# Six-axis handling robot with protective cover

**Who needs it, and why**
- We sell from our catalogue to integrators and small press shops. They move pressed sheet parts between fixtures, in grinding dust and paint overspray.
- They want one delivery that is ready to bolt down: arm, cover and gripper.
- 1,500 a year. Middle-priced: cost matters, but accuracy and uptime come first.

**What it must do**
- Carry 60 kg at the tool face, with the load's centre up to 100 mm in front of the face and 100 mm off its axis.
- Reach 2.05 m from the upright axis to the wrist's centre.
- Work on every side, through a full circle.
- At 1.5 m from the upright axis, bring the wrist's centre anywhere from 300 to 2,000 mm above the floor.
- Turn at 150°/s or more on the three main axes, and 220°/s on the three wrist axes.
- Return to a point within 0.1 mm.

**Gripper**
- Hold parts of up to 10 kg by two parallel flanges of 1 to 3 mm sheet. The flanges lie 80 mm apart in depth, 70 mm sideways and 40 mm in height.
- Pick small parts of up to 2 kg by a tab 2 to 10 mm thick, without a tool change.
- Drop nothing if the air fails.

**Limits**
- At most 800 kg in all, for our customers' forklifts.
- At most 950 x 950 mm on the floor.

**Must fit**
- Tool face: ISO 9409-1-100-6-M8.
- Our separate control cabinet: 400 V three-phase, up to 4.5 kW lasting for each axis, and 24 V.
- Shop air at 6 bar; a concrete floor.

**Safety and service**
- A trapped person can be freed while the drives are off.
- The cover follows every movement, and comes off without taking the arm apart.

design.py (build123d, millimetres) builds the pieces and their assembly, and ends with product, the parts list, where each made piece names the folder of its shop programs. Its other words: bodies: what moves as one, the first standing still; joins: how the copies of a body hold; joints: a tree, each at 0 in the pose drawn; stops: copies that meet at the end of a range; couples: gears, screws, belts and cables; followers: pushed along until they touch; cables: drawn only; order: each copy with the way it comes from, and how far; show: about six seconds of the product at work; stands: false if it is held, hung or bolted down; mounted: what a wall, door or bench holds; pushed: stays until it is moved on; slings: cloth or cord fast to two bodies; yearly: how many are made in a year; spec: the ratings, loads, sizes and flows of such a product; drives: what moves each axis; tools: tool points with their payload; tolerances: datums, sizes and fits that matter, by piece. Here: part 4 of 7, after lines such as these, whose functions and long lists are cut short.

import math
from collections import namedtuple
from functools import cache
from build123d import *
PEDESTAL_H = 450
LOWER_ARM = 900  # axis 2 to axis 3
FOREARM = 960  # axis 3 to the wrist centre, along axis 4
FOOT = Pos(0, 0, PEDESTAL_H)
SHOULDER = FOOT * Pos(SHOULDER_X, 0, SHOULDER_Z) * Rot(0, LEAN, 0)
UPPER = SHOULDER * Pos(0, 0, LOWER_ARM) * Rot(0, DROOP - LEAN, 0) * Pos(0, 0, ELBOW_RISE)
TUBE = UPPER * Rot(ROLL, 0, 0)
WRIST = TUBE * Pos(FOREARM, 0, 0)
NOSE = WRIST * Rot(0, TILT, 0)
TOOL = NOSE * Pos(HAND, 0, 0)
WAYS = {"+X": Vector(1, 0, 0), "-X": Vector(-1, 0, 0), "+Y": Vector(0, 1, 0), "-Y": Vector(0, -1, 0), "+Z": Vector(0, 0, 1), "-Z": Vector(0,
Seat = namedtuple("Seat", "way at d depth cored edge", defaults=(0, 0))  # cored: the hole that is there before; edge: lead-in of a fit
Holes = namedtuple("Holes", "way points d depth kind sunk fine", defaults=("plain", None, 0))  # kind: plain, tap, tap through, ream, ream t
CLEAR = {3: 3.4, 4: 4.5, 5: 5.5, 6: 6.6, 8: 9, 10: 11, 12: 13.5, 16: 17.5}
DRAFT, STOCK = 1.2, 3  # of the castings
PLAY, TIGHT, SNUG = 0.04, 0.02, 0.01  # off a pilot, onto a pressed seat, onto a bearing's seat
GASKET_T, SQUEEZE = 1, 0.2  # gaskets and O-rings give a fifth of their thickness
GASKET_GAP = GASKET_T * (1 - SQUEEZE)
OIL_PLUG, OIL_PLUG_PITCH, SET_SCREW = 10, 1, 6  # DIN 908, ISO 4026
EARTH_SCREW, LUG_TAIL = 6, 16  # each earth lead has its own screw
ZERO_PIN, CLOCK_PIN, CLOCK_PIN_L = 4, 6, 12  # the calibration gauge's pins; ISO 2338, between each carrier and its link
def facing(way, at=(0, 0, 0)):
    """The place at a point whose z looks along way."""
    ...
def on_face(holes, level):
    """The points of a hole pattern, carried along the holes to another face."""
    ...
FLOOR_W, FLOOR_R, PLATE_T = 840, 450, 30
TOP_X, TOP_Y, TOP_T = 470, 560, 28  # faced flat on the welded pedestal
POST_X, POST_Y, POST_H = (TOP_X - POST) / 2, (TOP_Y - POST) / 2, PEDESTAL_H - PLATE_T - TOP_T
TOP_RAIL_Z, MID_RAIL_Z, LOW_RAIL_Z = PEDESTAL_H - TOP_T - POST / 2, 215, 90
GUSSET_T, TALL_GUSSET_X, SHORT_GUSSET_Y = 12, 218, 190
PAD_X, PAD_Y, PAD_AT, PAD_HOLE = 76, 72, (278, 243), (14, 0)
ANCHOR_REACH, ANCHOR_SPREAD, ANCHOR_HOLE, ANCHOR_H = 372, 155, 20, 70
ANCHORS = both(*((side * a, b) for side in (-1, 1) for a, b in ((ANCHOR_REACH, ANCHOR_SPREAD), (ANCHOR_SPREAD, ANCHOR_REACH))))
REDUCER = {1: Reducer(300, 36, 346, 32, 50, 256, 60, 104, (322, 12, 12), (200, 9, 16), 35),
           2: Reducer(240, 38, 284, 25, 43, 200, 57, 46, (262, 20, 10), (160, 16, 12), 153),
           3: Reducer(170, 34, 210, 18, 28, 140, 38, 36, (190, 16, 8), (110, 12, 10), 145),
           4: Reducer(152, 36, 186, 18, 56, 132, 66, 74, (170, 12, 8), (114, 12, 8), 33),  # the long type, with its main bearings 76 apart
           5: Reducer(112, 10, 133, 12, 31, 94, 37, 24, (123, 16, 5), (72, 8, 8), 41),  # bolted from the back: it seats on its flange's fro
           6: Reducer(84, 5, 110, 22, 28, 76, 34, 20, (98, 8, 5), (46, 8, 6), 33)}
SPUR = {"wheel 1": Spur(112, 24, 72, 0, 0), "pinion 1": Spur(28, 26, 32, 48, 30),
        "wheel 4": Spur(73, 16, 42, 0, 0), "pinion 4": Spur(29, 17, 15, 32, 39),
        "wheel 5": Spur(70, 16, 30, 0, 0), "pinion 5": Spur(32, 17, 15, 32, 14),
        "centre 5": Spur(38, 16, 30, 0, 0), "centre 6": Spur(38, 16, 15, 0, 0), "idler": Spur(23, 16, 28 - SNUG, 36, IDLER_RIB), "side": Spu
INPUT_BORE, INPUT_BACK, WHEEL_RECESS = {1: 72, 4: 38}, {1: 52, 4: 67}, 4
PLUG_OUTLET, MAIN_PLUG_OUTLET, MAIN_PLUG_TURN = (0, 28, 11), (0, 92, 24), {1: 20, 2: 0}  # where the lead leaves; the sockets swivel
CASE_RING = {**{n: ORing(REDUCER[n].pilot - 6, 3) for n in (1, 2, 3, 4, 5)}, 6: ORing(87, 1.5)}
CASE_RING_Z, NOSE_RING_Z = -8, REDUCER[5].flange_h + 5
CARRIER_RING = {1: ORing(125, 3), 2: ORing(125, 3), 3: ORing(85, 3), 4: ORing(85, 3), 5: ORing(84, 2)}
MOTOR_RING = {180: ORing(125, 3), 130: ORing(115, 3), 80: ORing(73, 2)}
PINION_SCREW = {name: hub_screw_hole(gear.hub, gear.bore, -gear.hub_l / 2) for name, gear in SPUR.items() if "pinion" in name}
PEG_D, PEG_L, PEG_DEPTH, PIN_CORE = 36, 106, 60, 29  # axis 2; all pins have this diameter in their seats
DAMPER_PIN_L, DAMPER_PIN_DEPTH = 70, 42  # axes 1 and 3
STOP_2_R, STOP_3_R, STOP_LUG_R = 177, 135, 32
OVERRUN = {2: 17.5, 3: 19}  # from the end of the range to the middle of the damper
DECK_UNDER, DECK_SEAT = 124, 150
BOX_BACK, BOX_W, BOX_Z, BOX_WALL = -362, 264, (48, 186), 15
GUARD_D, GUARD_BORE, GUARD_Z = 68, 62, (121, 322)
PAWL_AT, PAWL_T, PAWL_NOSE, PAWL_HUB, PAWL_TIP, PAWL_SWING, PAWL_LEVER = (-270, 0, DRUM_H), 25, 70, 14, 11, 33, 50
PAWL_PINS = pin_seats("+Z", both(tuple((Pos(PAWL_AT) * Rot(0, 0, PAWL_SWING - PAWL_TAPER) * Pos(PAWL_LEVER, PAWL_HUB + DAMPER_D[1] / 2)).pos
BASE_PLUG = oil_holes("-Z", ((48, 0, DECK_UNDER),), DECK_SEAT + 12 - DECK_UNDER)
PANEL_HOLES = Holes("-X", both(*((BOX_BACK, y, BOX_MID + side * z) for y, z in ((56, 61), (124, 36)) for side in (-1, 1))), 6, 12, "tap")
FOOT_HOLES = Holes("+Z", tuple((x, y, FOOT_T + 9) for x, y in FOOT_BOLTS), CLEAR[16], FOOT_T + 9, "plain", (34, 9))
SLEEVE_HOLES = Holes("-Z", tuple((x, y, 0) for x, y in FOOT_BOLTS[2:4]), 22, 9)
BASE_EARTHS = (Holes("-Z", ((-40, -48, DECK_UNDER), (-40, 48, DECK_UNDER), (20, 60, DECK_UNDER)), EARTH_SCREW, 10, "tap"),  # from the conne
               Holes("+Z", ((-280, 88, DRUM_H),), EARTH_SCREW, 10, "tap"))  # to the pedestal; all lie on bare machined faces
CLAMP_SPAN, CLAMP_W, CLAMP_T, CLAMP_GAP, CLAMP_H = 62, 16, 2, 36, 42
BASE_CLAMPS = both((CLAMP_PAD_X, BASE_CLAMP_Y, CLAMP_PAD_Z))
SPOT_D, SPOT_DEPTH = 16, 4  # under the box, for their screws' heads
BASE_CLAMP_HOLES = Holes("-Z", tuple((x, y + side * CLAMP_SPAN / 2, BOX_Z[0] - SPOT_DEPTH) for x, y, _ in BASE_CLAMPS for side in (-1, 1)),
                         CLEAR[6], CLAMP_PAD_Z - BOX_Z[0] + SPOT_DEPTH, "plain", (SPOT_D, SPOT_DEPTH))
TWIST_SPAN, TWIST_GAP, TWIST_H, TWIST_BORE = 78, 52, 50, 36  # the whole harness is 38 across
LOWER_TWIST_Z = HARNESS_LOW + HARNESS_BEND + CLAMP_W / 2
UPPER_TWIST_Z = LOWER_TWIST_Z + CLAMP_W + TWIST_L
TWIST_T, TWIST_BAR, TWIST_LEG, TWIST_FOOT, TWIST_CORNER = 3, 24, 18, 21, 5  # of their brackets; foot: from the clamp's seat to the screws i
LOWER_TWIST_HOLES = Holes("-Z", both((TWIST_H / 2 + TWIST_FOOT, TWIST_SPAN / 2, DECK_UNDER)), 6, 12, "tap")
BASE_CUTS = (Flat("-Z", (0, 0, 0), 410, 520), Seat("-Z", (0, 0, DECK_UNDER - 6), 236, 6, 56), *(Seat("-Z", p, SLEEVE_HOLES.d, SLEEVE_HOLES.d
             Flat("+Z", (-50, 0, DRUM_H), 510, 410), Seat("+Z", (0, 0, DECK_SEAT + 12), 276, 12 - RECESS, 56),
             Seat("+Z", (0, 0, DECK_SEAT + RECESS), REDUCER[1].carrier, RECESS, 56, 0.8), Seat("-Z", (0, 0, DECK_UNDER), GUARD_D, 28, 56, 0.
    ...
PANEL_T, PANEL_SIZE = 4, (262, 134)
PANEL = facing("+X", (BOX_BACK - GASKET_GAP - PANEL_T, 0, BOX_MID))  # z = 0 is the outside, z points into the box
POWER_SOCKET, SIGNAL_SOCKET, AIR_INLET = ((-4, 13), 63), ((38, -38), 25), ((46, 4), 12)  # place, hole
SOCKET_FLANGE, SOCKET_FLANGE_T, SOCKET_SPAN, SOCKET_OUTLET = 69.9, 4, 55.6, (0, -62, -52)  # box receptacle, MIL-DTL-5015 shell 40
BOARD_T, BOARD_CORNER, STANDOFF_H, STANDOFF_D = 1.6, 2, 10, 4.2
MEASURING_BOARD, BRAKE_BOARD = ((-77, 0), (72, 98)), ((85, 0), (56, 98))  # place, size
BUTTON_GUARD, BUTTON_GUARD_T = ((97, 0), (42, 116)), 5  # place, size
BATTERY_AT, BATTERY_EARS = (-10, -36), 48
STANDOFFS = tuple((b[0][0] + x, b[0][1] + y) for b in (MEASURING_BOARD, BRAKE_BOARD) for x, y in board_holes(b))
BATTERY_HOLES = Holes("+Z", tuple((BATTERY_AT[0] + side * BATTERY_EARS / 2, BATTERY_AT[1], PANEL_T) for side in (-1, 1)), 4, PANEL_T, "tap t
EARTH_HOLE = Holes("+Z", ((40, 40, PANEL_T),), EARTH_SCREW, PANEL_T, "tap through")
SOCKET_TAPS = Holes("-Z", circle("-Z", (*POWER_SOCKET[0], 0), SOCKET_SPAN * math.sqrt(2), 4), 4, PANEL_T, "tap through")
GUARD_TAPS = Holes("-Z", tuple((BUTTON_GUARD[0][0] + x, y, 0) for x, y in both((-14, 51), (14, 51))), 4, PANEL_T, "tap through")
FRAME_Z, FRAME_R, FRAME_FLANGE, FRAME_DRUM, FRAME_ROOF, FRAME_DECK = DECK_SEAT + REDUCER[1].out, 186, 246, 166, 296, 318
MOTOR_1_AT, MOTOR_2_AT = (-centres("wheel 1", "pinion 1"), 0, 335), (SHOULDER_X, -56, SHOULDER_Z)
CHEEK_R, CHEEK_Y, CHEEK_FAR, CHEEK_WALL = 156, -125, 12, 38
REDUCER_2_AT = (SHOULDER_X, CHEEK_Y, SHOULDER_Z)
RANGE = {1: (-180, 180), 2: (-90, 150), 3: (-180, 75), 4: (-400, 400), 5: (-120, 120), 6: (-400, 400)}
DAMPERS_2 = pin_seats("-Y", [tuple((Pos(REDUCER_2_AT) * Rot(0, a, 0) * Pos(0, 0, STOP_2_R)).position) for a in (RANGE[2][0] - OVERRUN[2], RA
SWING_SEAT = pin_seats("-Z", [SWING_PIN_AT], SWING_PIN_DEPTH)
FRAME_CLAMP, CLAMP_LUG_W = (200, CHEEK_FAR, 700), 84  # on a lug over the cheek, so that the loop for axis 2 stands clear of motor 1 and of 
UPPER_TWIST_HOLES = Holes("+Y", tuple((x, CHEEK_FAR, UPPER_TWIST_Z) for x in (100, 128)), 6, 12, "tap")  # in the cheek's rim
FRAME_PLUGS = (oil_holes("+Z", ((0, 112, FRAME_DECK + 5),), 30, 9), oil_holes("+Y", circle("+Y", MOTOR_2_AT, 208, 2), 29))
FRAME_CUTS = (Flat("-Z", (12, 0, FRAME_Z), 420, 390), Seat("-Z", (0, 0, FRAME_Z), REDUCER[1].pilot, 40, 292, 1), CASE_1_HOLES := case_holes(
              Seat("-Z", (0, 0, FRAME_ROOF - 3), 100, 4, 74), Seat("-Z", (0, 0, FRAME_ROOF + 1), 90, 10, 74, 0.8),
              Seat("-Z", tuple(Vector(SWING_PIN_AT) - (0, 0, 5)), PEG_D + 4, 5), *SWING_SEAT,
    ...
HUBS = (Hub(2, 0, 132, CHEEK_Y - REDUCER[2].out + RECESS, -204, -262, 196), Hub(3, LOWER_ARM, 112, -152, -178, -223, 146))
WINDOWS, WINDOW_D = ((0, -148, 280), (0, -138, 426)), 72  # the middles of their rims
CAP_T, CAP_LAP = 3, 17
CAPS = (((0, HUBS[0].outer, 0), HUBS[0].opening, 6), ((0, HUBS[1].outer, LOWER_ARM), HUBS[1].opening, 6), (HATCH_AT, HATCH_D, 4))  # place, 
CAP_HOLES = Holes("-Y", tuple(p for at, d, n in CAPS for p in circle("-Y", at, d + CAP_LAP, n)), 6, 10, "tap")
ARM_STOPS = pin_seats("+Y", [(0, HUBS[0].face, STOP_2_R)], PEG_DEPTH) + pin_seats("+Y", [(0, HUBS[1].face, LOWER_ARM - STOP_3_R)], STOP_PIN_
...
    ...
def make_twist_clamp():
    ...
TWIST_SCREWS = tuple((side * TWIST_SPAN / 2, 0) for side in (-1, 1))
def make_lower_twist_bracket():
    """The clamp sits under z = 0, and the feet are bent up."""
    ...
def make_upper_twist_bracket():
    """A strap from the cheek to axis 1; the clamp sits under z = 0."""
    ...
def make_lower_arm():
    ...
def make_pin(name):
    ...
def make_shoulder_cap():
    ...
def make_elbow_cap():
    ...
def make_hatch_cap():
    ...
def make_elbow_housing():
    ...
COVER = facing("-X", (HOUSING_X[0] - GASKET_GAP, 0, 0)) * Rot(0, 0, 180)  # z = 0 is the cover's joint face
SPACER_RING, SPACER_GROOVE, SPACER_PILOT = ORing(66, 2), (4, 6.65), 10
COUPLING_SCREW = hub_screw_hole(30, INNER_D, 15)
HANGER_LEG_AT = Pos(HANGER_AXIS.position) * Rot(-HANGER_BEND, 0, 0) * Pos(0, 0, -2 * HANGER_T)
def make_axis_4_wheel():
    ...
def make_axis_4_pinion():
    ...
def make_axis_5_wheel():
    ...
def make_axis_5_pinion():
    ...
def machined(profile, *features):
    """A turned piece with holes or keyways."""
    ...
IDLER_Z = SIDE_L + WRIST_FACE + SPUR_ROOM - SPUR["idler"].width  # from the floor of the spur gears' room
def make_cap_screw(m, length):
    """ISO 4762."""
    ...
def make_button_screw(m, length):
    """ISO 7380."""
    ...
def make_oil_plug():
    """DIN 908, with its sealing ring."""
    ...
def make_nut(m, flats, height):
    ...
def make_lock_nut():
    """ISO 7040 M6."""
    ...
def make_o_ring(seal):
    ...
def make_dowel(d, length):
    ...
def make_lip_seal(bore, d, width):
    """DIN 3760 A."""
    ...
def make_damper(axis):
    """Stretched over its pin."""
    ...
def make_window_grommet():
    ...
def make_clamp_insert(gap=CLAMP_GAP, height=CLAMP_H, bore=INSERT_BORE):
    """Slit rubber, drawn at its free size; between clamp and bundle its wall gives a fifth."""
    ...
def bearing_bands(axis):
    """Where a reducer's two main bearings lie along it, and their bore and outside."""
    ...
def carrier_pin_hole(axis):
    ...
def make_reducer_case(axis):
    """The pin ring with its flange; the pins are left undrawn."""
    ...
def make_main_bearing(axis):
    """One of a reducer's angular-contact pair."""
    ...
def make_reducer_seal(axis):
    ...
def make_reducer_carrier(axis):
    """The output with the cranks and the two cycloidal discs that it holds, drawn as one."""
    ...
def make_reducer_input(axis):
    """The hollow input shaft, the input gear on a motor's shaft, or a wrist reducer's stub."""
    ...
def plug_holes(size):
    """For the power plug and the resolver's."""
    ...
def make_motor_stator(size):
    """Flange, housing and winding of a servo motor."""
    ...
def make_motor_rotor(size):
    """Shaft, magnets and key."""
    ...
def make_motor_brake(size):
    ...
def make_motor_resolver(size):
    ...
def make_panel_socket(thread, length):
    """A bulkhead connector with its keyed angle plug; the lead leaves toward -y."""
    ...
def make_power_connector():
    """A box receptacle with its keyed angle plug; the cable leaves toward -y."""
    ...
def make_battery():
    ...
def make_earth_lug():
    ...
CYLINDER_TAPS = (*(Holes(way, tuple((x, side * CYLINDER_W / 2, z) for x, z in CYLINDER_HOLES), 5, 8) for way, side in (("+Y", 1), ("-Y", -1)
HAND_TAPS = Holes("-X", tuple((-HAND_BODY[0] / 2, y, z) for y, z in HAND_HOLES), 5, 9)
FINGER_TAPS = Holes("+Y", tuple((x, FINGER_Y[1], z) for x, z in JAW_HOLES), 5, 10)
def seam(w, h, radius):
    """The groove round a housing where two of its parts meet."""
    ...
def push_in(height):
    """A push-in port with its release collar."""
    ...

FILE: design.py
def make_clamp_cylinder():
    with BuildPart() as cylinder:
        add(block((-CYLINDER_L, 0), (-CYLINDER_W / 2, CYLINDER_W / 2), (-CYLINDER_W / 2, CYLINDER_W / 2), 3, Axis.X))
        add([facing("-Z", (x, 0, -CYLINDER_W / 2)) * push_in(12) for x in CYLINDER_PORTS])
        add(facing("+X", (CYLINDER_CAP - CYLINDER_L, 0, 0)) * seam(CYLINDER_W, CYLINDER_W, 3), mode=Mode.SUBTRACT)
        add(facing("+X") * turned(*stepped([(CYLINDER_BORE, -44 - TANDEM, -34 + STROKE - TANDEM), (ROD_D + 0.06, -34 + STROKE - TANDEM, -44),
                                            (CYLINDER_BORE, -44, -34 + STROKE), (ROD_D + 0.06, -34 + STROKE, 0)], edge=0)), mode=Mode.SUBTRACT)
        cut(*CYLINDER_TAPS)
    return cylinder.part


def make_clamp_piston():
    """Two pistons on one rod; the rear one gets its air through the rod."""
    return turned(*stepped([(CYLINDER_BORE - 0.1, -44 - TANDEM, -34 - TANDEM), (ROD_D, -34 - TANDEM, -44), (CYLINDER_BORE - 0.1, -44, -34), (ROD_D, -34, PUCK_X[0]), (8, PUCK_X[0], PUCK_X[0] + 8)]))


def make_parallel_gripper():
    w, d, h = HAND_BODY
    with BuildPart() as body:
        add(block((-w / 2, w / 2), (-d / 2, d / 2), (HAND_Z, HAND_Z + h), 3))
        add(block((-BOOST_W / 2, BOOST_W / 2), (-BOOST_W / 2, BOOST_W / 2), (HAND_Z - BOOST_H, HAND_Z + 1), 3))
        add(block((0, w / 2 + 4), (-d / 2, d / 2), (HAND_Z + h - 14, HAND_Z + h), 3))  # the guide's head, with its stop screw
        add(facing("+X", (w / 2 + 4, 8 - d / 2, HAND_Z + h - 4)) * turned(*stepped([(2.5, -1, 7), (4.5, 7, 10)], edge=0.3)))
        add(block((w / 2, w / 2 + 4), (4 - d / 2, 12 - d / 2), (HAND_Z + 1, HAND_Z + 20), 1, Axis.X))  # its switch
        for side in (-1, 1):
            span = (side * (FINGER_Y[0] - JAW_STROKE), side * FINGER_Y[1])
            add([block((-9.05, 9.05), span, (HAND_Z + h - 10, HAND_Z + h)), block((-13.05, 13.05), span, (HAND_Z + h - 20.05, HAND_Z + h - 7.95))], mode=Mode.SUBTRACT)
        cut(HAND_TAPS)
    return body.part


def make_gripper_finger():
    top = HAND_Z + HAND_BODY[2]
    with BuildPart() as finger:
        add([block((-9, 9), FINGER_Y, (top - 10, FINGER_TOP)), block((-13, 13), FINGER_Y, (top - 20, top - 8))])
        cut(FINGER_TAPS)
    return finger.part


def fitting(size, holes, seat, radius=2):
    """A small bought block on z = 0 with counterbored holes for M5; the heads bear at z = seat."""
    with BuildPart() as part:
        Box(*size, align=UP)
        fillet(part.edges().filter_by(Axis.Z), radius)
        cut(Holes("+Z", tuple((*p, size[2]) for p in holes), CLEAR[5], size[2], "plain", (9.5, size[2] - seat)))
    return part.part


BOX_TAPS = Holes("-Z", ((-24, 0, 0), (24, 0, 0)), 5, 12)


def make_junction_box():
    with BuildPart() as box:
        Box(*BOX_SIZE, align=UP)
        fillet(box.edges(), 4)
        add(facing("-Y", (0, BOX_LID - BOX_SIZE[1] / 2, BOX_SIZE[2] / 2)) * seam(*BOX_SIZE[::2], 4), mode=Mode.SUBTRACT)
        cut(BOX_TAPS)
    return box.part


def make_sensor_distributor():
    w, d, h = HUB_SIZE
    with BuildPart() as hub:
        add(fitting(HUB_SIZE, ((-9, 0), (9, 0)), 20))
        add([Pos(0, 0, h - 18) * seam(w, d, 2), block((-w / 2, -3), (-d / 2, 3 - d / 2), (0, h)), block((6, 8), (-d / 2, 1 - d / 2), (h - 18, h))], mode=Mode.SUBTRACT)
    return hub.part


def make_air_regulator():
    with BuildPart() as regulator:
        add(Pos(0, -12) * fitting((46, 40, 36), ((2, 12), (16, 12)), 20, 5))
        add(facing("+Y", (-6, 8, 20)) * turned(*stepped([*((34 - 3 * (k % 2), 2 * k, 2 * k + 2) for k in range(5)), (22, 10, 14), (10, 14, 28)])))  # the ribbed bonnet
        add(Pos(0, -18, 35) * push_in(5))
    return regulator.part


def make_regulator_knob():
    with BuildPart() as knob:
        add(machined(stepped([(25, 0, 26)], edge=2), Seat("-Z", (0, 0, 0), 10, 15)))
        with Locations((0, 0, 6)), PolarLocations(13.5, 10):
            Cylinder(2.2, 20, align=UP, mode=Mode.SUBTRACT)
    return knob.part


def make_sensor_head():
    return turned(*stepped([(SENSOR_TAP.d, 0, SENSOR_L)], edge=0.3))


def make_valve_block():
    w, d, h = VALVE_SIZE
    with BuildPart() as valve:
        Box(w, d, h)
        fillet(valve.edges().filter_by(Axis.Y), 3)
        add([Pos(x, 0, h / 2 - 1) * push_in(17) for x in VALVE_PORTS])
        add(block((-w / 2 - 3, 1 - w / 2), (2 - d / 2, 0), (10, h / 2 - 6), 1))  # the rib of its hand override
        with Locations((16, -d / 2, -8)):
            Box(12, 4, 26, mode=Mode.SUBTRACT)
        add([block((7 - w / 2, 9 - w / 2), (-d / 2, 1 - d / 2), (VALVE_CAP - h / 2, h / 2)), Pos(0, 0, VALVE_CAP - h / 2) * seam(w, d, 2)], mode=Mode.SUBTRACT)
    return valve.part


# ======== Suit. Its sewn panels are wrapped round a dummy as six sections
def draped(rows, counts):
    """Close rings of points through the rows, with the corners eased as cloth eases them."""
    rings = [eased(row, counts, True) for row in rows]
    steps = [max(2, round(max(map(math.dist, a, b)) / CLOTH_STEP)) for a, b in zip(rows, rows[1:])]
    rings = list(zip(*(eased(line, steps, False) for line in zip(*rings))))
    blend = lambda a, b, c: [(u + 2 * v + w) / 4 for u, v, w in zip(a, b, c)]
    rings = [rings[0], *(list(map(blend, *three)) for three in zip(rings, rings[1:], rings[2:])), rings[-1]]
    return [[blend(ring[j - 1], ring[j], ring[(j + 1) % len(ring)]) for j in range(len(ring))] for ring in rings]


def from_closure(ring):
    """The ring's points spaced anew, so that the first lies on the closure and its neighbours under the edges of the tape."""
    fine, n = 12, len(ring)
    points, line = eased(ring, [fine] * n, True), eased(CLOSURE, [fine] * (len(CLOSURE) - 1), False)
    near = min(range(1, len(line) - 1), key=lambda k: min(math.dist(line[k], p) for p in ring))
    line = eased(line[near - 1:near + 2], [fine, fine], False)
    start = min(range(len(points)), key=lambda k: min(math.dist(points[k], p) for p in line))
    points = points[start:] + points[:start]
    bare = [k for k, p in enumerate(points) if math.dist(p, points[0]) > TAPE_W / 2]
    return [points[0], *(points[bare[round(k * (len(bare) - 1) / (n - 2))]] for k in range(n - 1))]


def normals(rings):
    """The outward direction at each point of the rings."""
    last, n = len(rings) - 1, len(rings[0])
    return [[tuple((Vector(ring[(j + 1) % n]) - Vector(ring[j - 1])).cross(Vector(rings[min(i + 1, last)][j]) - Vector(rings[max(i - 1, 0)][j])).normalized())
             for j in range(n)] for i, ring in enumerate(rings)]


def folded(rings, folds):
    """The rings with the folds raised on them; a fold dies away at its ends and at the seams."""
    ways, out = normals(rings), []
    crests = [([([(1 - t) * (1 - 2 * t) * u + 4 * t * (1 - t) * v + t * (2 * t - 1) * w for u, v, w in zip(a, b, c)], height * math.sin(math.pi * t) ** 0.6)
                for t in (k / 60 for k in range(1, 60))], b, max(math.dist(a, b), math.dist(b, c)) + 40, width) for a, b, c, height, width in folds]
    for i, ring in enumerate(rings):
        fade, row = min(1, min(i, len(rings) - 1 - i) / 2), []
        for point, way in zip(ring, ways[i]):
            lift = 0
            for crest, middle, reach, width in crests:
                if math.dist(point, middle) < reach:
                    near, height = min(crest, key=lambda spot: math.dist(spot[0], point))
                    deep = sum((p - q) * w for p, q, w in zip(point, near, way))
                    lift += height * math.exp(-(math.dist(point, near) ** 2 - 0.9 * deep ** 2) / width ** 2)
            row.append([p + w * lift * fade for p, w in zip(point, way)])
        out.append(row)
    return out


def raised(rings, by):
    """The rings moved outward; the first and the last stay in their planes."""
    out = []
    for i, (ring, ways) in enumerate(zip(rings, normals(rings))):
        ways = [Vector(way) for way in ways]
        if i in (0, len(rings) - 1):
            a, b, c = (Vector(ring[k * len(ring) // 3]) for k in range(3))
            square = (b - a).cross(c - a).normalized()
            ways = [(way - square * way.dot(square)) / (1 - way.dot(square) ** 2) for way in ways]
        out.append([tuple(Vector(point) + way * by) for point, way in zip(ring, ways)])
    return out


def pinned(rings, pads):
    """The rings drawn flat onto the hook-and-loop pads."""
    for pad in (at * Pos(0, 0, PAD_T) for at in pads):
        origin, way = tuple(pad.position), along(pad, "+Z")
        for ring in rings[1:-1]:
            for j, point in enumerate(ring):
                if (far := math.dist(point, origin)) < PAD_PULL:
                    high = sum((p - o) * w for p, o, w in zip(point, origin, way))
                    t = min(1, (PAD_PULL - math.sqrt(far ** 2 - high ** 2)) / (PAD_PULL - 0.8 * PAD_D))
                    ring[j] = [p - w * max(high, -PAD_T) * t * t * (3 - 2 * t) for p, w in zip(point, way)]
    return rings


def rounded(rings, at, reach=4):
    """The rings with one of them drawn to the round hem where the shoulder lies on the skirt, and its neighbours after it."""
    gains = [HEM_R / math.hypot(x - HEM_X, y) - 1 for x, y, _ in rings[at]]
    shares = [max(0, 1 - abs(i - at) / reach) for i in range(len(rings))]
    return [[[x + (x - HEM_X) * gain * share, y * (1 + gain * share), z] for (x, y, z), gain in zip(ring, gains)] for ring, share in zip(rings, shares)]


def gathered(ring):
    """The cuff's rings from this one on: round the tool's axis, and square to the forearm."""
    tool = UPPER.inverse() * TOOL
    angles = [math.degrees(math.atan2(p.Z, p.Y)) % 360 for p in ((tool.inverse() * Pos(*point)).position for point in ring)]
    bulge = lambda a: min(1, max(0, 1.6 * (1 - abs(a - LINES_OUT) / LINES_SPAN)))
    radius = lambda a, r, pleat: r + (LINES_R - r) * bulge(a) + pleat * math.sin(math.radians(PLEATS * a / 2)) ** 2
    ahead = Vector(along(tool, "+X"))
    slid = lambda point, x: list(point + ahead * (tool.position.X + x - point.X) / ahead.X)
    return [[slid((tool * Rot(a, 0, 0) * Pos(0, radius(a, r, pleat))).position, x) for a in angles] for x, r, pleat in GATHERS]


def facets(rings, rows, columns):
    """The triangles of these cells, as (ring, point) numbers; each cell is parted along the diagonal that follows the folds."""
    triangles, ways, n = [], normals(rings), len(rings[0])
    bend = lambda p, q: (math.dist(ways[p[0]][p[1] % n], ways[q[0]][q[1] % n]) + 0.05) * math.dist(rings[p[0]][p[1] % n], rings[q[0]][q[1] % n])
    for i in rows:
        for j in columns:
            a, b, c, d = cell = (i, j), (i, j + 1), (i + 1, j + 1), (i + 1, j)
            if bend(a, c) > bend(b, d):
                d, a, b, c = cell
            triangles += [(a, b, c), (a, c, d)]
    return triangles


def layer(triangles, under, over):
    """The solid between the same triangles on two sets of rings."""
    edges = {(a, b) for corners in triangles for a, b in zip(corners, (*corners[1:], corners[0]))}
    facet = lambda *corners: Face(Wire.make_polygon(corners))
    skins = [Shell([facet(*(rings[i][j] for i, j in corners[::way])) for corners in triangles[k:k + PATCH]])
             for rings, way in ((under, -1), (over, 1)) for k in range(0, len(triangles), PATCH)]
    rim = [face for (i, j), (m, n) in sorted(edge for edge in edges if edge[::-1] not in edges)
           for face in (facet(under[i][j], under[m][n], over[m][n]), facet(under[i][j], over[m][n], over[i][j]))]
    return Solid(Shell(skins + rim))  # the drape is drawn in small facets

def cloth(section):
    """One layer of cloth, open at both ends and along its closure."""
    rings = suit_rings(section)
    edge = lambda a, b: tuple(Vector(a) + (Vector(b) - Vector(a)).normalized() * SLIT / 2)
    under, over = ([[edge(ring[0], ring[1]), *ring[1:], edge(ring[0], ring[-1])] for ring in raised(rings, by)] for by in (0, CLOTH))
    triangles = facets(rings, range(len(rings) - 1), range(len(rings[0])))
    if section == "skirt":
        triangles = [corners for corners in triangles
                     if not all(FLAP_RINGS[0] <= i <= FLAP_RINGS[1] and FLAP_POINTS[0] <= j <= FLAP_POINTS[1] for i, j in corners)]
    return layer(triangles, under, over)


def tape(section, rows=0):
    """Hook-and-loop tape along a section's closure, or round its first or last rows; both halves are drawn as one"""
    rings = suit_rings(section)
    band = range(len(rings) - 1)[slice(rows) if rows > 0 else slice(rows, None)]
    cells = (band, range(1, len(rings[0]) - 1)) if rows else (range(len(COLLAR_Z) * (section == "shoulder"), len(rings) - 1), (-1, 0))
    return layer(facets(rings, *cells), raised(rings, CLOTH), raised(rings, CLOTH + TAPE_T))


def suit_rows(section):
    level = lambda rows: [[(x, y, z) for x, y in row] for z, row in rows]
    across = lambda rows: [[(x, y, z) for y, z in row] for x, row in rows]
    polar = lambda rows: [[(x, r * math.cos(math.radians(first + a)), r * math.sin(math.radians(first + a))) for a, r in zip(WRIST_ANGLES, row)] for x, first, row in rows]
    return {"skirt": level([(z, [*half, *((x, -y) for x, y in half[::-1])]) for z, half in SKIRT_ROWS]),
            "shoulder": level(SHOULDER_ROWS),
            "hood": [level(SHOULDER_ROWS)[-1], *HOOD_ROWS, across(SLEEVE_ROWS)[0]],
            "sleeve": across(SLEEVE_ROWS),
            "wrist": polar(WRIST_ROWS),
            "cuff": polar([WRIST_ROWS[-1], *CUFF_ROWS])}[section]


@cache
def suit_rings(section):
    rings = draped(suit_rows(section), RING_POINTS[section])
    if section not in ("wrist", "cuff"):
        rings = [from_closure(ring) for ring in rings]
    if section in ("skirt", "shoulder"):
        rings = rounded(rounded(rings, len(rings) - 1), len(rings) - 2, 1) if section == "skirt" else rounded(rings, 0)
    rings = pinned(folded(rings, FOLDS[section]), PADS[section])
    collar = [[(x * COLLAR_R / math.hypot(x, y), y * COLLAR_R / math.hypot(x, y), z) for x, y, _ in rings[0]] for z in COLLAR_Z if section == "shoulder"]
    return collar + rings + (gathered(rings[-1]) if section == "cuff" else [])


def make_suit_skirt():
    return cloth("skirt")


def make_skirt_flap():
    """It laps over the edges of the skirt's opening, is sewn on above it, and is held by hook-and-loop on the other sides."""
    rings = suit_rings("skirt")
    cells = [range(first - 1, last + 1) for first, last in (FLAP_RINGS, FLAP_POINTS)]
    return layer(facets(rings, *cells), raised(rings, CLOTH), raised(rings, CLOTH + TAPE_T))


def make_suit_shoulder():
    return cloth("shoulder")


def make_suit_hood():
    return cloth("hood")


def make_suit_sleeve():
    return cloth("sleeve")


def make_wrist_sleeve():
    return cloth("wrist")


def make_wrist_cuff():
    return cloth("cuff")


def hoop(radius, d, angle):
    """Round stock bent about z, to both sides of +y."""
    with BuildPart() as part:
        with BuildSketch(Plane.XZ.rotated((0, 0, 90 - angle / 2))):
            with Locations((radius, 0)):
                Circle(d / 2)
        revolve(axis=Axis.Z, revolution_arc=angle)
    return part.part


def make_skirt_hoop():
    return hoop(HOOP_R, HOOP_D, HOOP_ANGLE)


def make_rim_tape():
    return hoop(HOOP_R, HOOP_D + 2 * RIM_TAPE_T, RIM_TAPE_ANGLE) - make_skirt_hoop()


def make_collar_cord():
    """Its ends meet at the closure."""
    return hoop(COLLAR_R - (CORD_D + CLOTH) / 2, CORD_D, 2 * HOOP_ANGLE)


STAY_L = [HOOP_Z - HOOP_D / 2 - PEDESTAL_H - z + STAY_DEPTH for _, z in STAYS]


def make_stay(k):
    return ring(HOOP_D, 0, 0, STAY_L[k])


def make_suit_pad():
    return plate(disc(PAD_D), PAD_T)


def make_cuff_pad():
    r, (thick, wide) = REDUCER[6].flange / 2, CUFF_PAD
    with BuildPart() as pad:
        add(block((0, r + thick), (-PAD_D / 2, PAD_D / 2), (-wide / 2, wide / 2)))
        Cylinder(r, wide, mode=Mode.SUBTRACT)
        Cylinder(r + thick - 3.5, wide - 6, mode=Mode.SUBTRACT)
    return pad.part


# ======== Places
FLIP = Rot(180, 0, 0)


def heads(frame, holes, grip=0):
    """The places of the screws or pins in a hole pattern, grip above its face."""
    return [frame * facing(holes.way, p) * Pos(0, 0, grip) for p in holes.points]


def sunk_in(frame, seats):
    """The places of the pins that stand on the floors of seats."""
    return [frame * facing(seat.way, seat.at) * Pos(0, 0, -seat.depth) for seat in seats]


def in_groove(frame, seal, z=0, way=-1):
    """The place of an O-ring in a face groove."""
    return frame * Pos(0, 0, z + way * (1 - SQUEEZE) * seal.cord / 2)


def along(frame, way):
    return [round(v, 6) for v in (frame * Pos(WAYS[way])).position - frame.position]


def spot(frame, *point):
    return [round(v, 3) for v in (frame * Pos(*point)).position]


QUARTERS = [(a, b) for a in (-1, 1) for b in (-1, 1)]
ELBOW = SHOULDER * Pos(0, 0, LOWER_ARM)
REDUCER_AT = {1: FOOT * facing("-Z", (0, 0, FRAME_Z)), 2: FOOT * facing("-Y", REDUCER_2_AT), 3: UPPER * facing("-Y", REDUCER_3_AT),
              4: UPPER * facing("+X", REDUCER_4_AT), 5: WRIST * facing("-Y", REDUCER_5_AT), 6: NOSE * facing("+X", REDUCER_6_AT)}
CARRIER_AT = {**REDUCER_AT, 2: SHOULDER * facing("-Y", (0, CHEEK_Y, 0)), 3: ELBOW * facing("-Y", (0, REDUCER_3_AT[1], 0)), 4: TUBE * facing("+X", REDUCER_4_AT),
              5: NOSE * facing("-Y", REDUCER_5_AT)}
SPACER_AT = UPPER * facing("+X", WRIST_MOTORS[2])
MOTOR_AT = {1: FOOT * facing("-Z", MOTOR_1_AT), 2: FOOT * facing("-Y", MOTOR_2_AT) * Rot(0, 0, -90), 3: UPPER * facing("-Y", MOTOR_3_AT) * Rot(0, 0, -90),
            4: UPPER * facing("+X", WRIST_MOTORS[0]), 5: UPPER * facing("+X", WRIST_MOTORS[1]), 6: SPACER_AT * Pos(0, 0, -SPACER_L)}
WHEEL_AT = {n: REDUCER_AT[n] * Pos(0, 0, WHEEL_RECESS - INPUT_BACK[n] - SPUR[f"wheel {n}"].width) for n in (1, 4)}
WHEEL_AT[5] = UPPER * facing("-X", (DRIVE_X[0] + SPUR["wheel 5"].width, 0, 0))
PINION_REACH = {1: 52, 4: 43, 5: 22}  # from the motor's face to the teeth
PINION_AT = {n: spur_on(WHEEL_AT[n], f"wheel {n}", MOTOR_AT[n] * Pos(0, 0, z), f"pinion {n}") for n, z in PINION_REACH.items()}
CROWN_R, BEVEL_R = ({n: gear.module * gear.teeth / 2 for n, gear in gears.items()} for gears in (CROWN, BEVEL_PINION))
CROWN_5 = WRIST * facing("-Y", (0, SIDE_5_Y, 0))
SIDE_5 = meshed(CROWN_5, CROWN[5].teeth, WRIST * facing("-X", (0, SIDE_5_Y, 0)), BEVEL_PINION[5].teeth, spot(WRIST, -CROWN_R[5], SIDE_5_Y - BEVEL_R[5], 0))
IDLER_PIN_AT = WRIST * facing("-X", (WRIST_FACE + SPUR_ROOM, IDLER_Y, 0))
IDLER_AT = spur_on(SIDE_5, "side", IDLER_PIN_AT * Pos(0, 0, IDLER_Z), "idler")
CENTRE_5 = spur_on(IDLER_AT, "idler", WRIST * facing("+X", (-SIDE_L, 0, 0)), "centre 5")
CENTRE_6 = CENTRE_5 * Pos(0, 0, SPUR["side"].hub_l)
SIDE_6 = spur_on(CENTRE_6, "centre 6", WRIST * facing("-X", (0, -SIDE_Y, 0)), "side")
CROWN_6 = meshed(SIDE_6, BEVEL_PINION[6].teeth, WRIST * facing("-Y", (0, -SIDE_Y, 0)), CROWN[6].teeth, spot(WRIST, -CROWN_R[6], -SIDE_Y - BEVEL_R[6], 0))
CROSS_AT = CROWN_6 * Pos(0, 0, -SIDE_Y)
MITRE_AT = NOSE * facing("+X")
STUB_AT = [at * Pos(0, 0, SPUR[name].width) * FLIP for at, name in ((WHEEL_AT[5], "wheel 5"), (CENTRE_5, "centre 5"))]
STEADY_AT = STUB_AT[0] * Pos(0, 0, (DRIVE_X[1] - DRIVE_X[0] - STEADY_L) / 2)
INNER_AT = CENTRE_5 * Pos(0, 0, INNER_X[0] - FOREARM + SIDE_L)
ROTOR_AT = {**MOTOR_AT, **{n: PINION_AT[n] * Pos(0, 0, -PINION_REACH[n]) for n in PINION_AT}, 6: INNER_AT * Pos(0, 0, MOTOR_WALL_X[0] - SPACER_L - INNER_X[0])}
PLUG_AT = {n: [heads(MOTOR_AT[n], hole)[0] * Rot(0, 0, -MAIN_PLUG_TURN.get(n, 0)) for hole in plug_holes(size)] for n, size in MOTOR_SIZE.items()}
NEAR_CHEEK, FAR_CHEEK = WRIST * facing("-Y"), WRIST * facing("+Y")
TRUNNION_AT = NOSE * facing("-Y")
WRIST_PLUG_AT = [at for frame, plugs in ((WRIST, WRIST_PLUGS), (NOSE, [TILT_PLUG])) for plug in plugs for at in heads(frame, plug, -plug.sunk[1])]
FLANGE_AT = TOOL * facing("+X")
PLATE_AT = FOOT * PANEL
EARTH_AT = [at * Rot(0, 0, turn) for at, turn in zip((*heads(PLATE_AT, EARTH_HOLE), *(at for holes in BASE_EARTHS for at in heads(FOOT, holes)),
                                                      *heads(FOOT * Pos(0, 0, -TOP_T), TOP_EARTH), *heads(SHOULDER, ARM_EARTH)), (-90, 180, 180, 0, 30, 180, -90))]
MEASURING_AT = PLATE_AT * Pos(*MEASURING_BOARD[0], STANDOFF_H)
BRAKE_AT = PLATE_AT * Pos(*BRAKE_BOARD[0], STANDOFF_H + BOARD_T) * Rot(0, 180, 0)
CAP_AT = [SHOULDER * facing("-Y", at) for at, _, _ in CAPS]
HANGER_AT = UPPER * COVER * Pos(0, 0, COVER_FLANGE)
HARNESS_CLAMPS = (FOOT * facing("+Y", FRAME_CLAMP), CAP_AT[2] * FLIP, HANGER_AT * HANGER_LEG_AT * Pos(0, -HANGER_CLAMP) * FLIP)
BASE_CLAMP_AT = tuple(FOOT * Pos(at) * Rot(0, 0, -90) for at in BASE_CLAMPS)
TWIST_BRACKET_AT = (FOOT * facing("+X", (TWIST_H / 2, 0, LOWER_TWIST_Z)), FOOT * facing("+Y", (0, TWIST_H / 2, UPPER_TWIST_Z)))
TWIST_CLAMP_AT = tuple(at * FLIP for at in TWIST_BRACKET_AT)
COUPLING_AT = ROTOR_AT[6] * Pos(0, 0, 10)
HUB_SCREW_AT = [at for frame, hole in (*((PINION_AT[n], PINION_SCREW[f"pinion {n}"]) for n in PINION_AT), (COUPLING_AT, COUPLING_SCREW))
                for at in heads(frame, hole, SET_SCREW + 1 - hole.depth)]
DAMPER_PIN_AT = sunk_in(FOOT, PAWL_PINS) + sunk_in(UPPER, DAMPERS_3)
PEG_AT = sunk_in(SHOULDER, ARM_STOPS[:1]) + sunk_in(FOOT, DAMPERS_2)
CLAMP_AT = [TOOL * Pos(at) for at in CLAMPS]
BRACKET_AT = [at * facing("-Y", (0, y, 0)) for at, y in zip(CLAMP_AT, (CYLINDER_W / 2 + WEB_T, -CYLINDER_W / 2))]
SENSOR_AT = [at * Pos(SENSOR_HOLES[0][0], (SENSOR_HOLES[0][1] + SENSOR_HOLES[1][1]) / 2) * side for at, side in zip(BRACKET_AT, (Pos(0, 0, WEB_T), FLIP))]
FINGER_AT = [TOOL * Pos(JAW_X, 0, 0) * Rot(0, 0, turn) for turn in (0, 180)]
T_JAW_AT = [at * Rot(0, 0, 180) * facing("-Y", (0, -FINGER_Y[1], 0)) for at in FINGER_AT]
REGULATOR = TOOL * facing("-Y", REGULATOR_AT)
VALVE = TOOL * Pos(VALVE_AT) * Rot(0, VALVE_TILT, 0)
SPARE_HOSE = ((87, -77.5, -36), (87, -92, -50), (80, -78, -82), (55, -56, -106), (17, -50, -126), (-37, -50, -139))
HOSE_CAP_AT = TOOL * Plane(origin=SPARE_HOSE[-1], x_dir=(0, 1, 0), z_dir=Vector(SPARE_HOSE[-1]) - Vector(SPARE_HOSE[-2])).location
PAD_D, PAD_T, PAD_PULL, CUFF_PAD = 30, 3, 55, (13, 22)  # the hook-and-loop pads that hold the suit
CUFF_PAD_AT = REDUCER_AT[6] * Pos(0, 0, REDUCER[6].flange_h / 2) * Rot(0, 0, 122)  # it is stuck over the tool's two lines, and ties them where their loop begins
EAR_FLANK = 180 - RANGE[3][1] - OVERRUN[3] + math.degrees(math.acos((EAR_R - STOP_LUG_R) / STOP_3_R))
CROOK_PAD_AT = UPPER * Pos(DAMPERS_3[1].at) * Rot(0, EAR_FLANK, 0) * Pos(PAD_D / 2, (MOTOR_3_AT[1] - REDUCER_3_AT[1]) / 2, STOP_LUG_R)  # it holds the hood while the crook of the elbow stretches
PAD_PLACES = (FOOT * Pos(BOX_BACK + 22, 0, BOX_Z[1] + 3) * Rot(-DRAFT, 0, 0) * Pos(0, 105), FOOT * facing("-X", (MOTOR_1_AT[0] - 88, 0, 420)), CAP_AT[0] * Pos(0, 0, CAP_T), CAP_AT[1] * Pos(0, 0, CAP_T),
              UPPER * COVER * Pos(-50, 40, COVER_H), FAR_CHEEK * Pos(0, 0, FAR_Y + GASKET_GAP + SIDE_COVER_T), CUFF_PAD_AT * facing("+X", (REDUCER[6].flange / 2 + CUFF_PAD[0], 0, 8)), CROOK_PAD_AT)
PADS = {"skirt": PAD_PLACES[:1], "shoulder": PAD_PLACES[1:3], "hood": [*PAD_PLACES[3:5], CROOK_PAD_AT], "sleeve": [], "wrist": [UPPER.inverse() * PAD_PLACES[5]], "cuff": [UPPER.inverse() * PAD_PLACES[6]]}


def placed(piece, places):
    return [at * piece for at in places]


if __name__ == "__main__":
    assembly = Compound(children=[
        Pos() * make_suit_skirt(),  # Suit skirt-1
        Pos() * make_suit_shoulder(),  # Suit shoulder-1
        Pos() * make_suit_hood(),  # Suit hood-1
        Pos() * make_suit_sleeve(),  # Suit sleeve-1
        UPPER * make_wrist_sleeve(),  # Wrist sleeve-1
        UPPER * make_wrist_cuff(),  # Wrist cuff-1
        Pos() * make_skirt_flap(),  # Skirt flap-1
        Pos() * tape("skirt"),  # Skirt tape-1
        Pos() * tape("shoulder"),  # Shoulder tape-1
        Pos() * tape("hood"),  # Hood tape-1
        Pos() * tape("sleeve"),  # Sleeve tape-1
        Pos() * tape("hood", 2),  # Hood band-1
        Pos() * tape("sleeve", 2),  # Sleeve band-1
        UPPER * tape("wrist"),  # Closure tape-1
        UPPER * tape("cuff"),  # Cuff tape-1
        UPPER * tape("cuff", -1),  # Cuff band-1
        Pos(0, 0, COLLAR_Z[0] + CORD_D) * Rot(0, 0, 35) * make_collar_cord(),  # Collar cord-1
        *placed(make_skirt_hoop(), [Pos(HEM_X, 0, HOOP_Z) * Rot(0, 0, turn) for turn in (180, 0)]),  # Skirt hoop
        *placed(make_rim_tape(), [Pos(HEM_X, 0, HOOP_Z) * Rot(0, 0, side * a - 90) for side in (-1, 1) for a in RIM_TAPES]),  # Rim tape
        *placed(make_stay(0), heads(FOOT, STAY_HOLES, -STAY_DEPTH)[:2]),  # Long stay
        *placed(make_stay(1), heads(FOOT, STAY_HOLES, -STAY_DEPTH)[2:]),  # Short stay
        *placed(make_suit_pad(), PAD_PLACES),  # Suit pad
        CUFF_PAD_AT * make_cuff_pad(),  # Cuff pad-1
        Pos() * make_floor_plate(),  # Floor plate-1
        *placed(make_post(), [Pos(a * POST_X, b * POST_Y, PLATE_T + POST_H / 2) for a, b in QUARTERS]),  # Post
        *placed(make_short_rail(), [facing("+X", (0, b * POST_Y, z)) for z in (MID_RAIL_Z, TOP_RAIL_Z) for b in (-1, 1)]),  # Short rail
        *placed(make_long_rail(), [facing("+Y", (a * POST_X, 0, z)) for z in (LOW_RAIL_Z, TOP_RAIL_Z) for a in (-1, 1)]),  # Long rail
        *placed(make_tall_gusset(), [Pos(a * TALL_GUSSET_X, b * TOP_Y / 2, PLATE_T) * Rot(0, 0, 90 * b) * Rot(90, 0, 0) * Pos(0, 0, -GUSSET_T / 2) for a, b in QUARTERS]),  # Tall gusset
        *placed(make_short_gusset(), [Pos(a * TOP_X / 2, b * SHORT_GUSSET_Y, PLATE_T) * Rot(0, 0, 90 - 90 * a) * Rot(90, 0, 0) * Pos(0, 0, -GUSSET_T / 2) for a, b in QUARTERS]),  # Short gusset
        *placed(make_levelling_pad(), [Pos(a * PAD_AT[0], b * PAD_AT[1], PLATE_T) * Rot(0, 0, 90 - 90 * a) for a, b in QUARTERS]),  # Levelling pad
        Pos(0, 0, PEDESTAL_H - TOP_T) * make_top_plate(),  # Top plate-1
        *placed(make_dowel(16, ANCHOR_H), [Pos(x, y, 0) for x, y in ANCHORS]),  # Anchor stud
        *placed(ring(30, 17, 0, 3), [Pos(x, y, PLATE_T) for x, y in ANCHORS]),  # Anchor washer
        *placed(make_nut(16, 24, 14.8), [Pos(x, y, PLATE_T + 3) for x, y in ANCHORS]),  # Anchor nut
        *placed(make_guide_sleeve(), [FOOT * Pos(x, y, -7) for x, y, _ in SLEEVE_HOLES.points]),  # Guide sleeve
        FOOT * make_base(),  # Base-1
        *placed(make_cap_screw(16, 45), heads(FOOT, FOOT_HOLES, -FOOT_HOLES.sunk[1])),  # Foot screw
        FOOT * make_cable_guard(),  # Cable guard-1
        FOOT * Pos(PAWL_AT) * Pos(0, 0, 0.1) * make_stop_pawl(),  # Stop pawl-1
        FOOT * Pos(PAWL_AT) * make_pawl_bush(),  # Pawl bush-1
        FOOT * Pos(PAWL_AT) * Pos(0, 0, PAWL_T + 4) * make_button_screw(10, 55),  # Pawl screw-1
        *placed(make_pin("Swing pin"), sunk_in(FOOT, SWING_SEAT)),  # Swing pin
        PLATE_AT * Pos(0, 0, PANEL_T) * make_plate_gasket(),  # Plate gasket-1
        PLATE_AT * make_connector_plate(),  # Connector plate-1
        PLATE_AT * Pos(0, 0, -GASKET_T) * make_button_membrane(),  # Button membrane-1
        PLATE_AT * Pos(0, 0, -GASKET_GAP - BUTTON_GUARD_T) * make_button_guard(),  # Button guard-1
        *placed(make_button_screw(4, 10), heads(PLATE_AT, GUARD_TAPS, GASKET_GAP + BUTTON_GUARD_T)),  # Guard screw
        *placed(make_cap_screw(6, 14), heads(FOOT, PANEL_HOLES, GASKET_GAP + PANEL_T)),  # Plate screw
        PLATE_AT * Pos(POWER_SOCKET[0]) * make_power_connector(),  # Power connector-1
        PLATE_AT * Pos(SIGNAL_SOCKET[0]) * make_panel_socket(SIGNAL_SOCKET[1], 46),  # Signal connector-1
        PLATE_AT * Pos(AIR_INLET[0]) * make_panel_socket(AIR_INLET[1], 26),  # Air inlet-1
        *placed(make_button_screw(4, 8), heads(PLATE_AT, SOCKET_TAPS, SOCKET_FLANGE_T)),  # Connector screw
        PLATE_AT * Pos(*SIGNAL_SOCKET[0], PANEL_T) * make_nut(SIGNAL_SOCKET[1], 30, 4),  # Signal connector nut-1
        PLATE_AT * Pos(*AIR_INLET[0], PANEL_T) * make_nut(AIR_INLET[1], 15, 4),  # Air inlet nut-1
        *placed(ring(STANDOFF_D, 3, 0, STANDOFF_H), [PLATE_AT * Pos(p) for p in STANDOFFS]),  # Standoff
        MEASURING_AT * make_measuring_board(),  # Measuring board-1
        BRAKE_AT * make_brake_release_board(),  # Brake release board-1
        *placed(make_button_screw(3, 6), [PLATE_AT * Pos(*p, STANDOFF_H + BOARD_T) for p in STANDOFFS]),  # Board screw
        PLATE_AT * Pos(*BATTERY_AT, PANEL_T) * make_battery(),  # Battery-1
        *placed(make_earth_lug(), EARTH_AT),  # Earth lug
        *placed(ring(11, 6.4, 0, 1), [at * Pos(0, 0, 1) for at in EARTH_AT]),  # Earth washer
        *placed(make_button_screw(EARTH_SCREW, 10), [at * Pos(0, 0, 2) for at in EARTH_AT]),  # Earth screw
        *placed(make_button_screw(4, 6), heads(PLATE_AT, BATTERY_HOLES, 2)),  # Panel screw
        REDUCER_AT[1] * make_reducer_case(1),  # Reducer 1 case-1
        *placed(make_main_bearing(1), [REDUCER_AT[1] * Pos(0, 0, z) for z in bearing_bands(1)[0]]),  # Reducer 1 main bearing
        REDUCER_AT[1] * Pos(0, 0, REDUCER[1].nose_h - bearing_bands(1)[1] // 2 - 1) * make_reducer_seal(1),  # Reducer 1 lip seal-1
        CARRIER_AT[1] * make_reducer_carrier(1),  # Reducer 1 carrier-1
        REDUCER_AT[1] * make_reducer_input(1),  # Reducer 1 input-1

        *placed(make_cap_screw(16, 55), [FOOT * facing("-Z", p) for p in on_face(DECK_HOLES, DECK_UNDER)]),  # Carrier 1 screw
        *placed(make_cap_screw(12, 55), heads(FOOT, CASE_1_HOLES, REDUCER[1].flange_h)),  # Case 1 screw
        WHEEL_AT[1] * make_axis_1_wheel(),  # Axis 1 wheel-1
        *placed(make_cap_screw(6, 30), heads(WHEEL_AT[1], wheel_holes(1))),  # Wheel 1 screw
        PINION_AT[1] * make_axis_1_pinion(),  # Axis 1 pinion-1
        FOOT * make_turning_frame(),  # Turning frame-1
        FOOT * Pos(0, 0, FRAME_ROOF + 1) * make_lip_seal(GUARD_D - PLAY, 90, 10),  # Guard seal-1
        *placed(make_oil_plug(), heads(FOOT, FRAME_PLUGS[0], -9) + heads(FOOT, FRAME_PLUGS[1]) + heads(UPPER, ELBOW_PLUGS, -6) + heads(UPPER, EAR_PLUGS) + heads(FOOT, BASE_PLUG) + WRIST_PLUG_AT),  # Oil plug
        REDUCER_AT[1] * Pos(0, 0, CASE_RING_Z) * make_o_ring(CASE_RING[1]),  # Case 1 O-ring-1
        REDUCER_AT[2] * Pos(0, 0, CASE_RING_Z) * make_o_ring(CASE_RING[2]),  # Case 2 O-ring-1
        REDUCER_AT[3] * Pos(0, 0, CASE_RING_Z) * make_o_ring(CASE_RING[3]),  # Case 3 O-ring-1
        REDUCER_AT[4] * Pos(0, 0, CASE_RING_Z) * make_o_ring(CASE_RING[4]),  # Case 4 O-ring-1
        REDUCER_AT[5] * Pos(0, 0, NOSE_RING_Z) * make_o_ring(CASE_RING[5]),  # Case 5 O-ring-1
        in_groove(REDUCER_AT[6], CASE_RING[6], way=1) * make_o_ring(CASE_RING[6]),  # Case 6 O-ring-1
        *placed(make_o_ring(CARRIER_RING[1]), [in_groove(CARRIER_AT[n], CARRIER_RING[n], REDUCER[n].out) for n in (1, 2)]),  # Large carrier O-ring
        *placed(make_o_ring(CARRIER_RING[3]), [in_groove(CARRIER_AT[n], CARRIER_RING[n], REDUCER[n].out) for n in (3, 4)]),  # Small carrier O-ring
        in_groove(CARRIER_AT[5], CARRIER_RING[5], REDUCER[5].out) * make_o_ring(CARRIER_RING[5]),  # Wrist carrier O-ring-1
        *placed(make_dowel(CLOCK_PIN, CLOCK_PIN_L), [at for n in REDUCER for at in heads(CARRIER_AT[n], carrier_pin_hole(n), -carrier_pin_hole(n).depth)]),  # Carrier dowel
        *placed(make_o_ring(MOTOR_RING[180]), [in_groove(MOTOR_AT[n], MOTOR_RING[180]) for n in (1, 2)]),  # Main motor O-ring
        in_groove(MOTOR_AT[3], MOTOR_RING[130]) * make_o_ring(MOTOR_RING[130]),  # Elbow motor O-ring-1
        *placed(make_o_ring(MOTOR_RING[80]), [in_groove(MOTOR_AT[n], MOTOR_RING[80]) for n in (4, 5, 6)]),  # Wrist motor O-ring
        SPACER_AT * Pos(0, 0, sum(SPACER_GROOVE) / 2) * make_o_ring(SPACER_RING),  # Spacer O-ring-1
        *placed(make_motor_stator(180), [MOTOR_AT[n] for n in (1, 2)]),  # Main motor stator
        *placed(make_motor_rotor(180), [ROTOR_AT[n] for n in (1, 2)]),  # Main motor rotor
        *placed(make_motor_brake(180), [MOTOR_AT[n] for n in (1, 2)]),  # Main motor brake
        *placed(make_motor_resolver(180), [MOTOR_AT[n] for n in (1, 2)]),  # Main motor resolver
        REDUCER_AT[2] * make_reducer_case(2),  # Reducer 2 case-1
        *placed(make_main_bearing(2), [REDUCER_AT[2] * Pos(0, 0, z) for z in bearing_bands(2)[0]]),  # Reducer 2 main bearing
        REDUCER_AT[2] * Pos(0, 0, REDUCER[2].nose_h - bearing_bands(2)[1] // 2 - 1) * make_reducer_seal(2),  # Reducer 2 lip seal-1
        CARRIER_AT[2] * make_reducer_carrier(2),  # Reducer 2 carrier-1
        REDUCER_AT[2] * Rot(0, 0, -90) * make_reducer_input(2),  # Reducer 2 input-1
        *placed(make_cap_screw(10, 45), heads(FOOT, CASE_2_HOLES, REDUCER[2].flange_h)),  # Case 2 screw
        *placed(make_cap_screw(8, 40), [REDUCER_AT[n] * Pos(0, 0, SHAFT_TIP[n] + 24) for n in (2, 3)]),  # Input gear screw
        *placed(make_pin("Damper pin"), DAMPER_PIN_AT),  # Damper pin
        *placed(make_damper(3), [at * Pos(0, 0, DAMPER_PIN_DEPTH) for at in DAMPER_PIN_AT]),  # Damper
        *placed(make_damper(2), [at * Pos(0, 0, PEG_DEPTH) for at in PEG_AT[1:]]),  # Shoulder damper
        SHOULDER * make_lower_arm(),  # Lower arm-1
        *placed(make_pin("Stop peg"), PEG_AT),  # Stop peg
        *placed(make_pin("Stop pin"), sunk_in(SHOULDER, ARM_STOPS[1:])),  # Stop pin
        *placed(make_window_grommet(), [SHOULDER * facing("+Y", at) for at in WINDOWS]),  # Window grommet
        *placed(make_cap_screw(12, 45), [SHOULDER * facing("-Y", p) for p in on_face(HUB_HOLES[0], HUBS[0].floor)]),  # Carrier 2 screw
        *placed(make_cap_screw(10, 35), [SHOULDER * facing("-Y", p) for p in on_face(HUB_HOLES[1], HUBS[1].floor)]),  # Carrier 3 screw
        CAP_AT[0] * make_shoulder_cap(),  # Shoulder cap-1
        CAP_AT[1] * make_elbow_cap(),  # Elbow cap-1
        CAP_AT[2] * make_hatch_cap(),  # Hatch cap-1
        *placed(make_button_screw(6, 10), heads(SHOULDER, CAP_HOLES, CAP_T)),  # Cap screw
        *placed(make_harness_clamp(), HARNESS_CLAMPS + BASE_CLAMP_AT),  # Harness clamp
        *placed(make_button_screw(6, 12), [HARNESS_CLAMPS[0] * Pos(side * CLAMP_SPAN / 2, 0, CLAMP_T) for side in (-1, 1)]),  # Frame clamp screw
        *placed(make_button_screw(6, 14), [at * FLIP * Pos(side * CLAMP_SPAN / 2, 0, grip) for at, grip in zip(HARNESS_CLAMPS[1:], (CAP_T, HANGER_T)) for side in (-1, 1)]),  # Clamp screw
        *placed(make_lock_nut(), [at * Pos(side * CLAMP_SPAN / 2, 0, CLAMP_T) for at in HARNESS_CLAMPS[1:] + BASE_CLAMP_AT for side in (-1, 1)]),  # Clamp nut
        *placed(make_clamp_insert(), HARNESS_CLAMPS + BASE_CLAMP_AT),  # Clamp insert
        *placed(make_button_screw(6, 30), heads(FOOT, BASE_CLAMP_HOLES, -SPOT_DEPTH)),  # Base clamp screw
        TWIST_BRACKET_AT[0] * make_lower_twist_bracket(),  # Lower twist bracket-1
        TWIST_BRACKET_AT[1] * make_upper_twist_bracket(),  # Upper twist bracket-1
        *placed(make_button_screw(6, 12), heads(FOOT, LOWER_TWIST_HOLES, TWIST_T) + heads(FOOT, UPPER_TWIST_HOLES, TWIST_T)),  # Twist bracket screw
        *placed(make_twist_clamp(), TWIST_CLAMP_AT),  # Twist clamp
        *placed(make_clamp_insert(TWIST_GAP, TWIST_H, TWIST_BORE), TWIST_CLAMP_AT),  # Twist clamp insert
        *placed(make_button_screw(6, 14), [at * Pos(*p, TWIST_T) for at in TWIST_BRACKET_AT for p in TWIST_SCREWS]),  # Twist clamp screw
        *placed(make_lock_nut(), [at * Pos(*p, CLAMP_T) for at in TWIST_CLAMP_AT for p in TWIST_SCREWS]),  # Twist clamp nut
        REDUCER_AT[3] * make_reducer_case(3),  # Reducer 3 case-1
        *placed(make_main_bearing(3), [REDUCER_AT[3] * Pos(0, 0, z) for z in bearing_bands(3)[0]]),  # Reducer 3 main bearing
        REDUCER_AT[3] * Pos(0, 0, REDUCER[3].nose_h - bearing_bands(3)[1] // 2 - 1) * make_reducer_seal(3),  # Reducer 3 lip seal-1
        CARRIER_AT[3] * make_reducer_carrier(3),  # Reducer 3 carrier-1
        REDUCER_AT[3] * Rot(0, 0, -90) * make_reducer_input(3),  # Reducer 3 input-1
        MOTOR_AT[3] * make_motor_stator(130),  # Elbow motor stator-1
        ROTOR_AT[3] * make_motor_rotor(130),  # Elbow motor rotor-1
        MOTOR_AT[3] * make_motor_brake(130),  # Elbow motor brake-1
        MOTOR_AT[3] * make_motor_resolver(130),  # Elbow motor resolver-1
        UPPER * make_elbow_housing(),  # Elbow housing-1
        *placed(make_cap_screw(8, 40), heads(UPPER, CASE_3_HOLES, REDUCER[3].flange_h)),  # Case 3 screw
        REDUCER_AT[4] * make_reducer_case(4),  # Reducer 4 case-1
        *placed(make_main_bearing(4), [REDUCER_AT[4] * Pos(0, 0, z) for z in bearing_bands(4)[0]]),  # Reducer 4 main bearing
        REDUCER_AT[4] * Pos(0, 0, REDUCER[4].nose_h - bearing_bands(4)[1] // 2 - 1) * make_reducer_seal(4),  # Reducer 4 lip seal-1
        CARRIER_AT[4] * make_reducer_carrier(4),  # Reducer 4 carrier-1
        REDUCER_AT[4] * make_reducer_input(4),  # Reducer 4 input-1
        *placed(make_cap_screw(8, 40), heads(UPPER, CASE_4_HOLES, REDUCER[4].flange_h)),  # Case 4 screw
        WHEEL_AT[4] * make_axis_4_wheel(),  # Axis 4 wheel-1
        *placed(make_cap_screw(5, 16), heads(WHEEL_AT[4], wheel_holes(4), -5)),  # Wheel 4 screw
        PINION_AT[4] * make_axis_4_pinion(),  # Axis 4 pinion-1
        WHEEL_AT[5] * make_axis_5_wheel(),  # Axis 5 wheel-1
        PINION_AT[5] * make_axis_5_pinion(),  # Axis 5 pinion-1
        *placed(make_motor_stator(80), [MOTOR_AT[n] for n in (4, 5, 6)]),  # Wrist motor stator
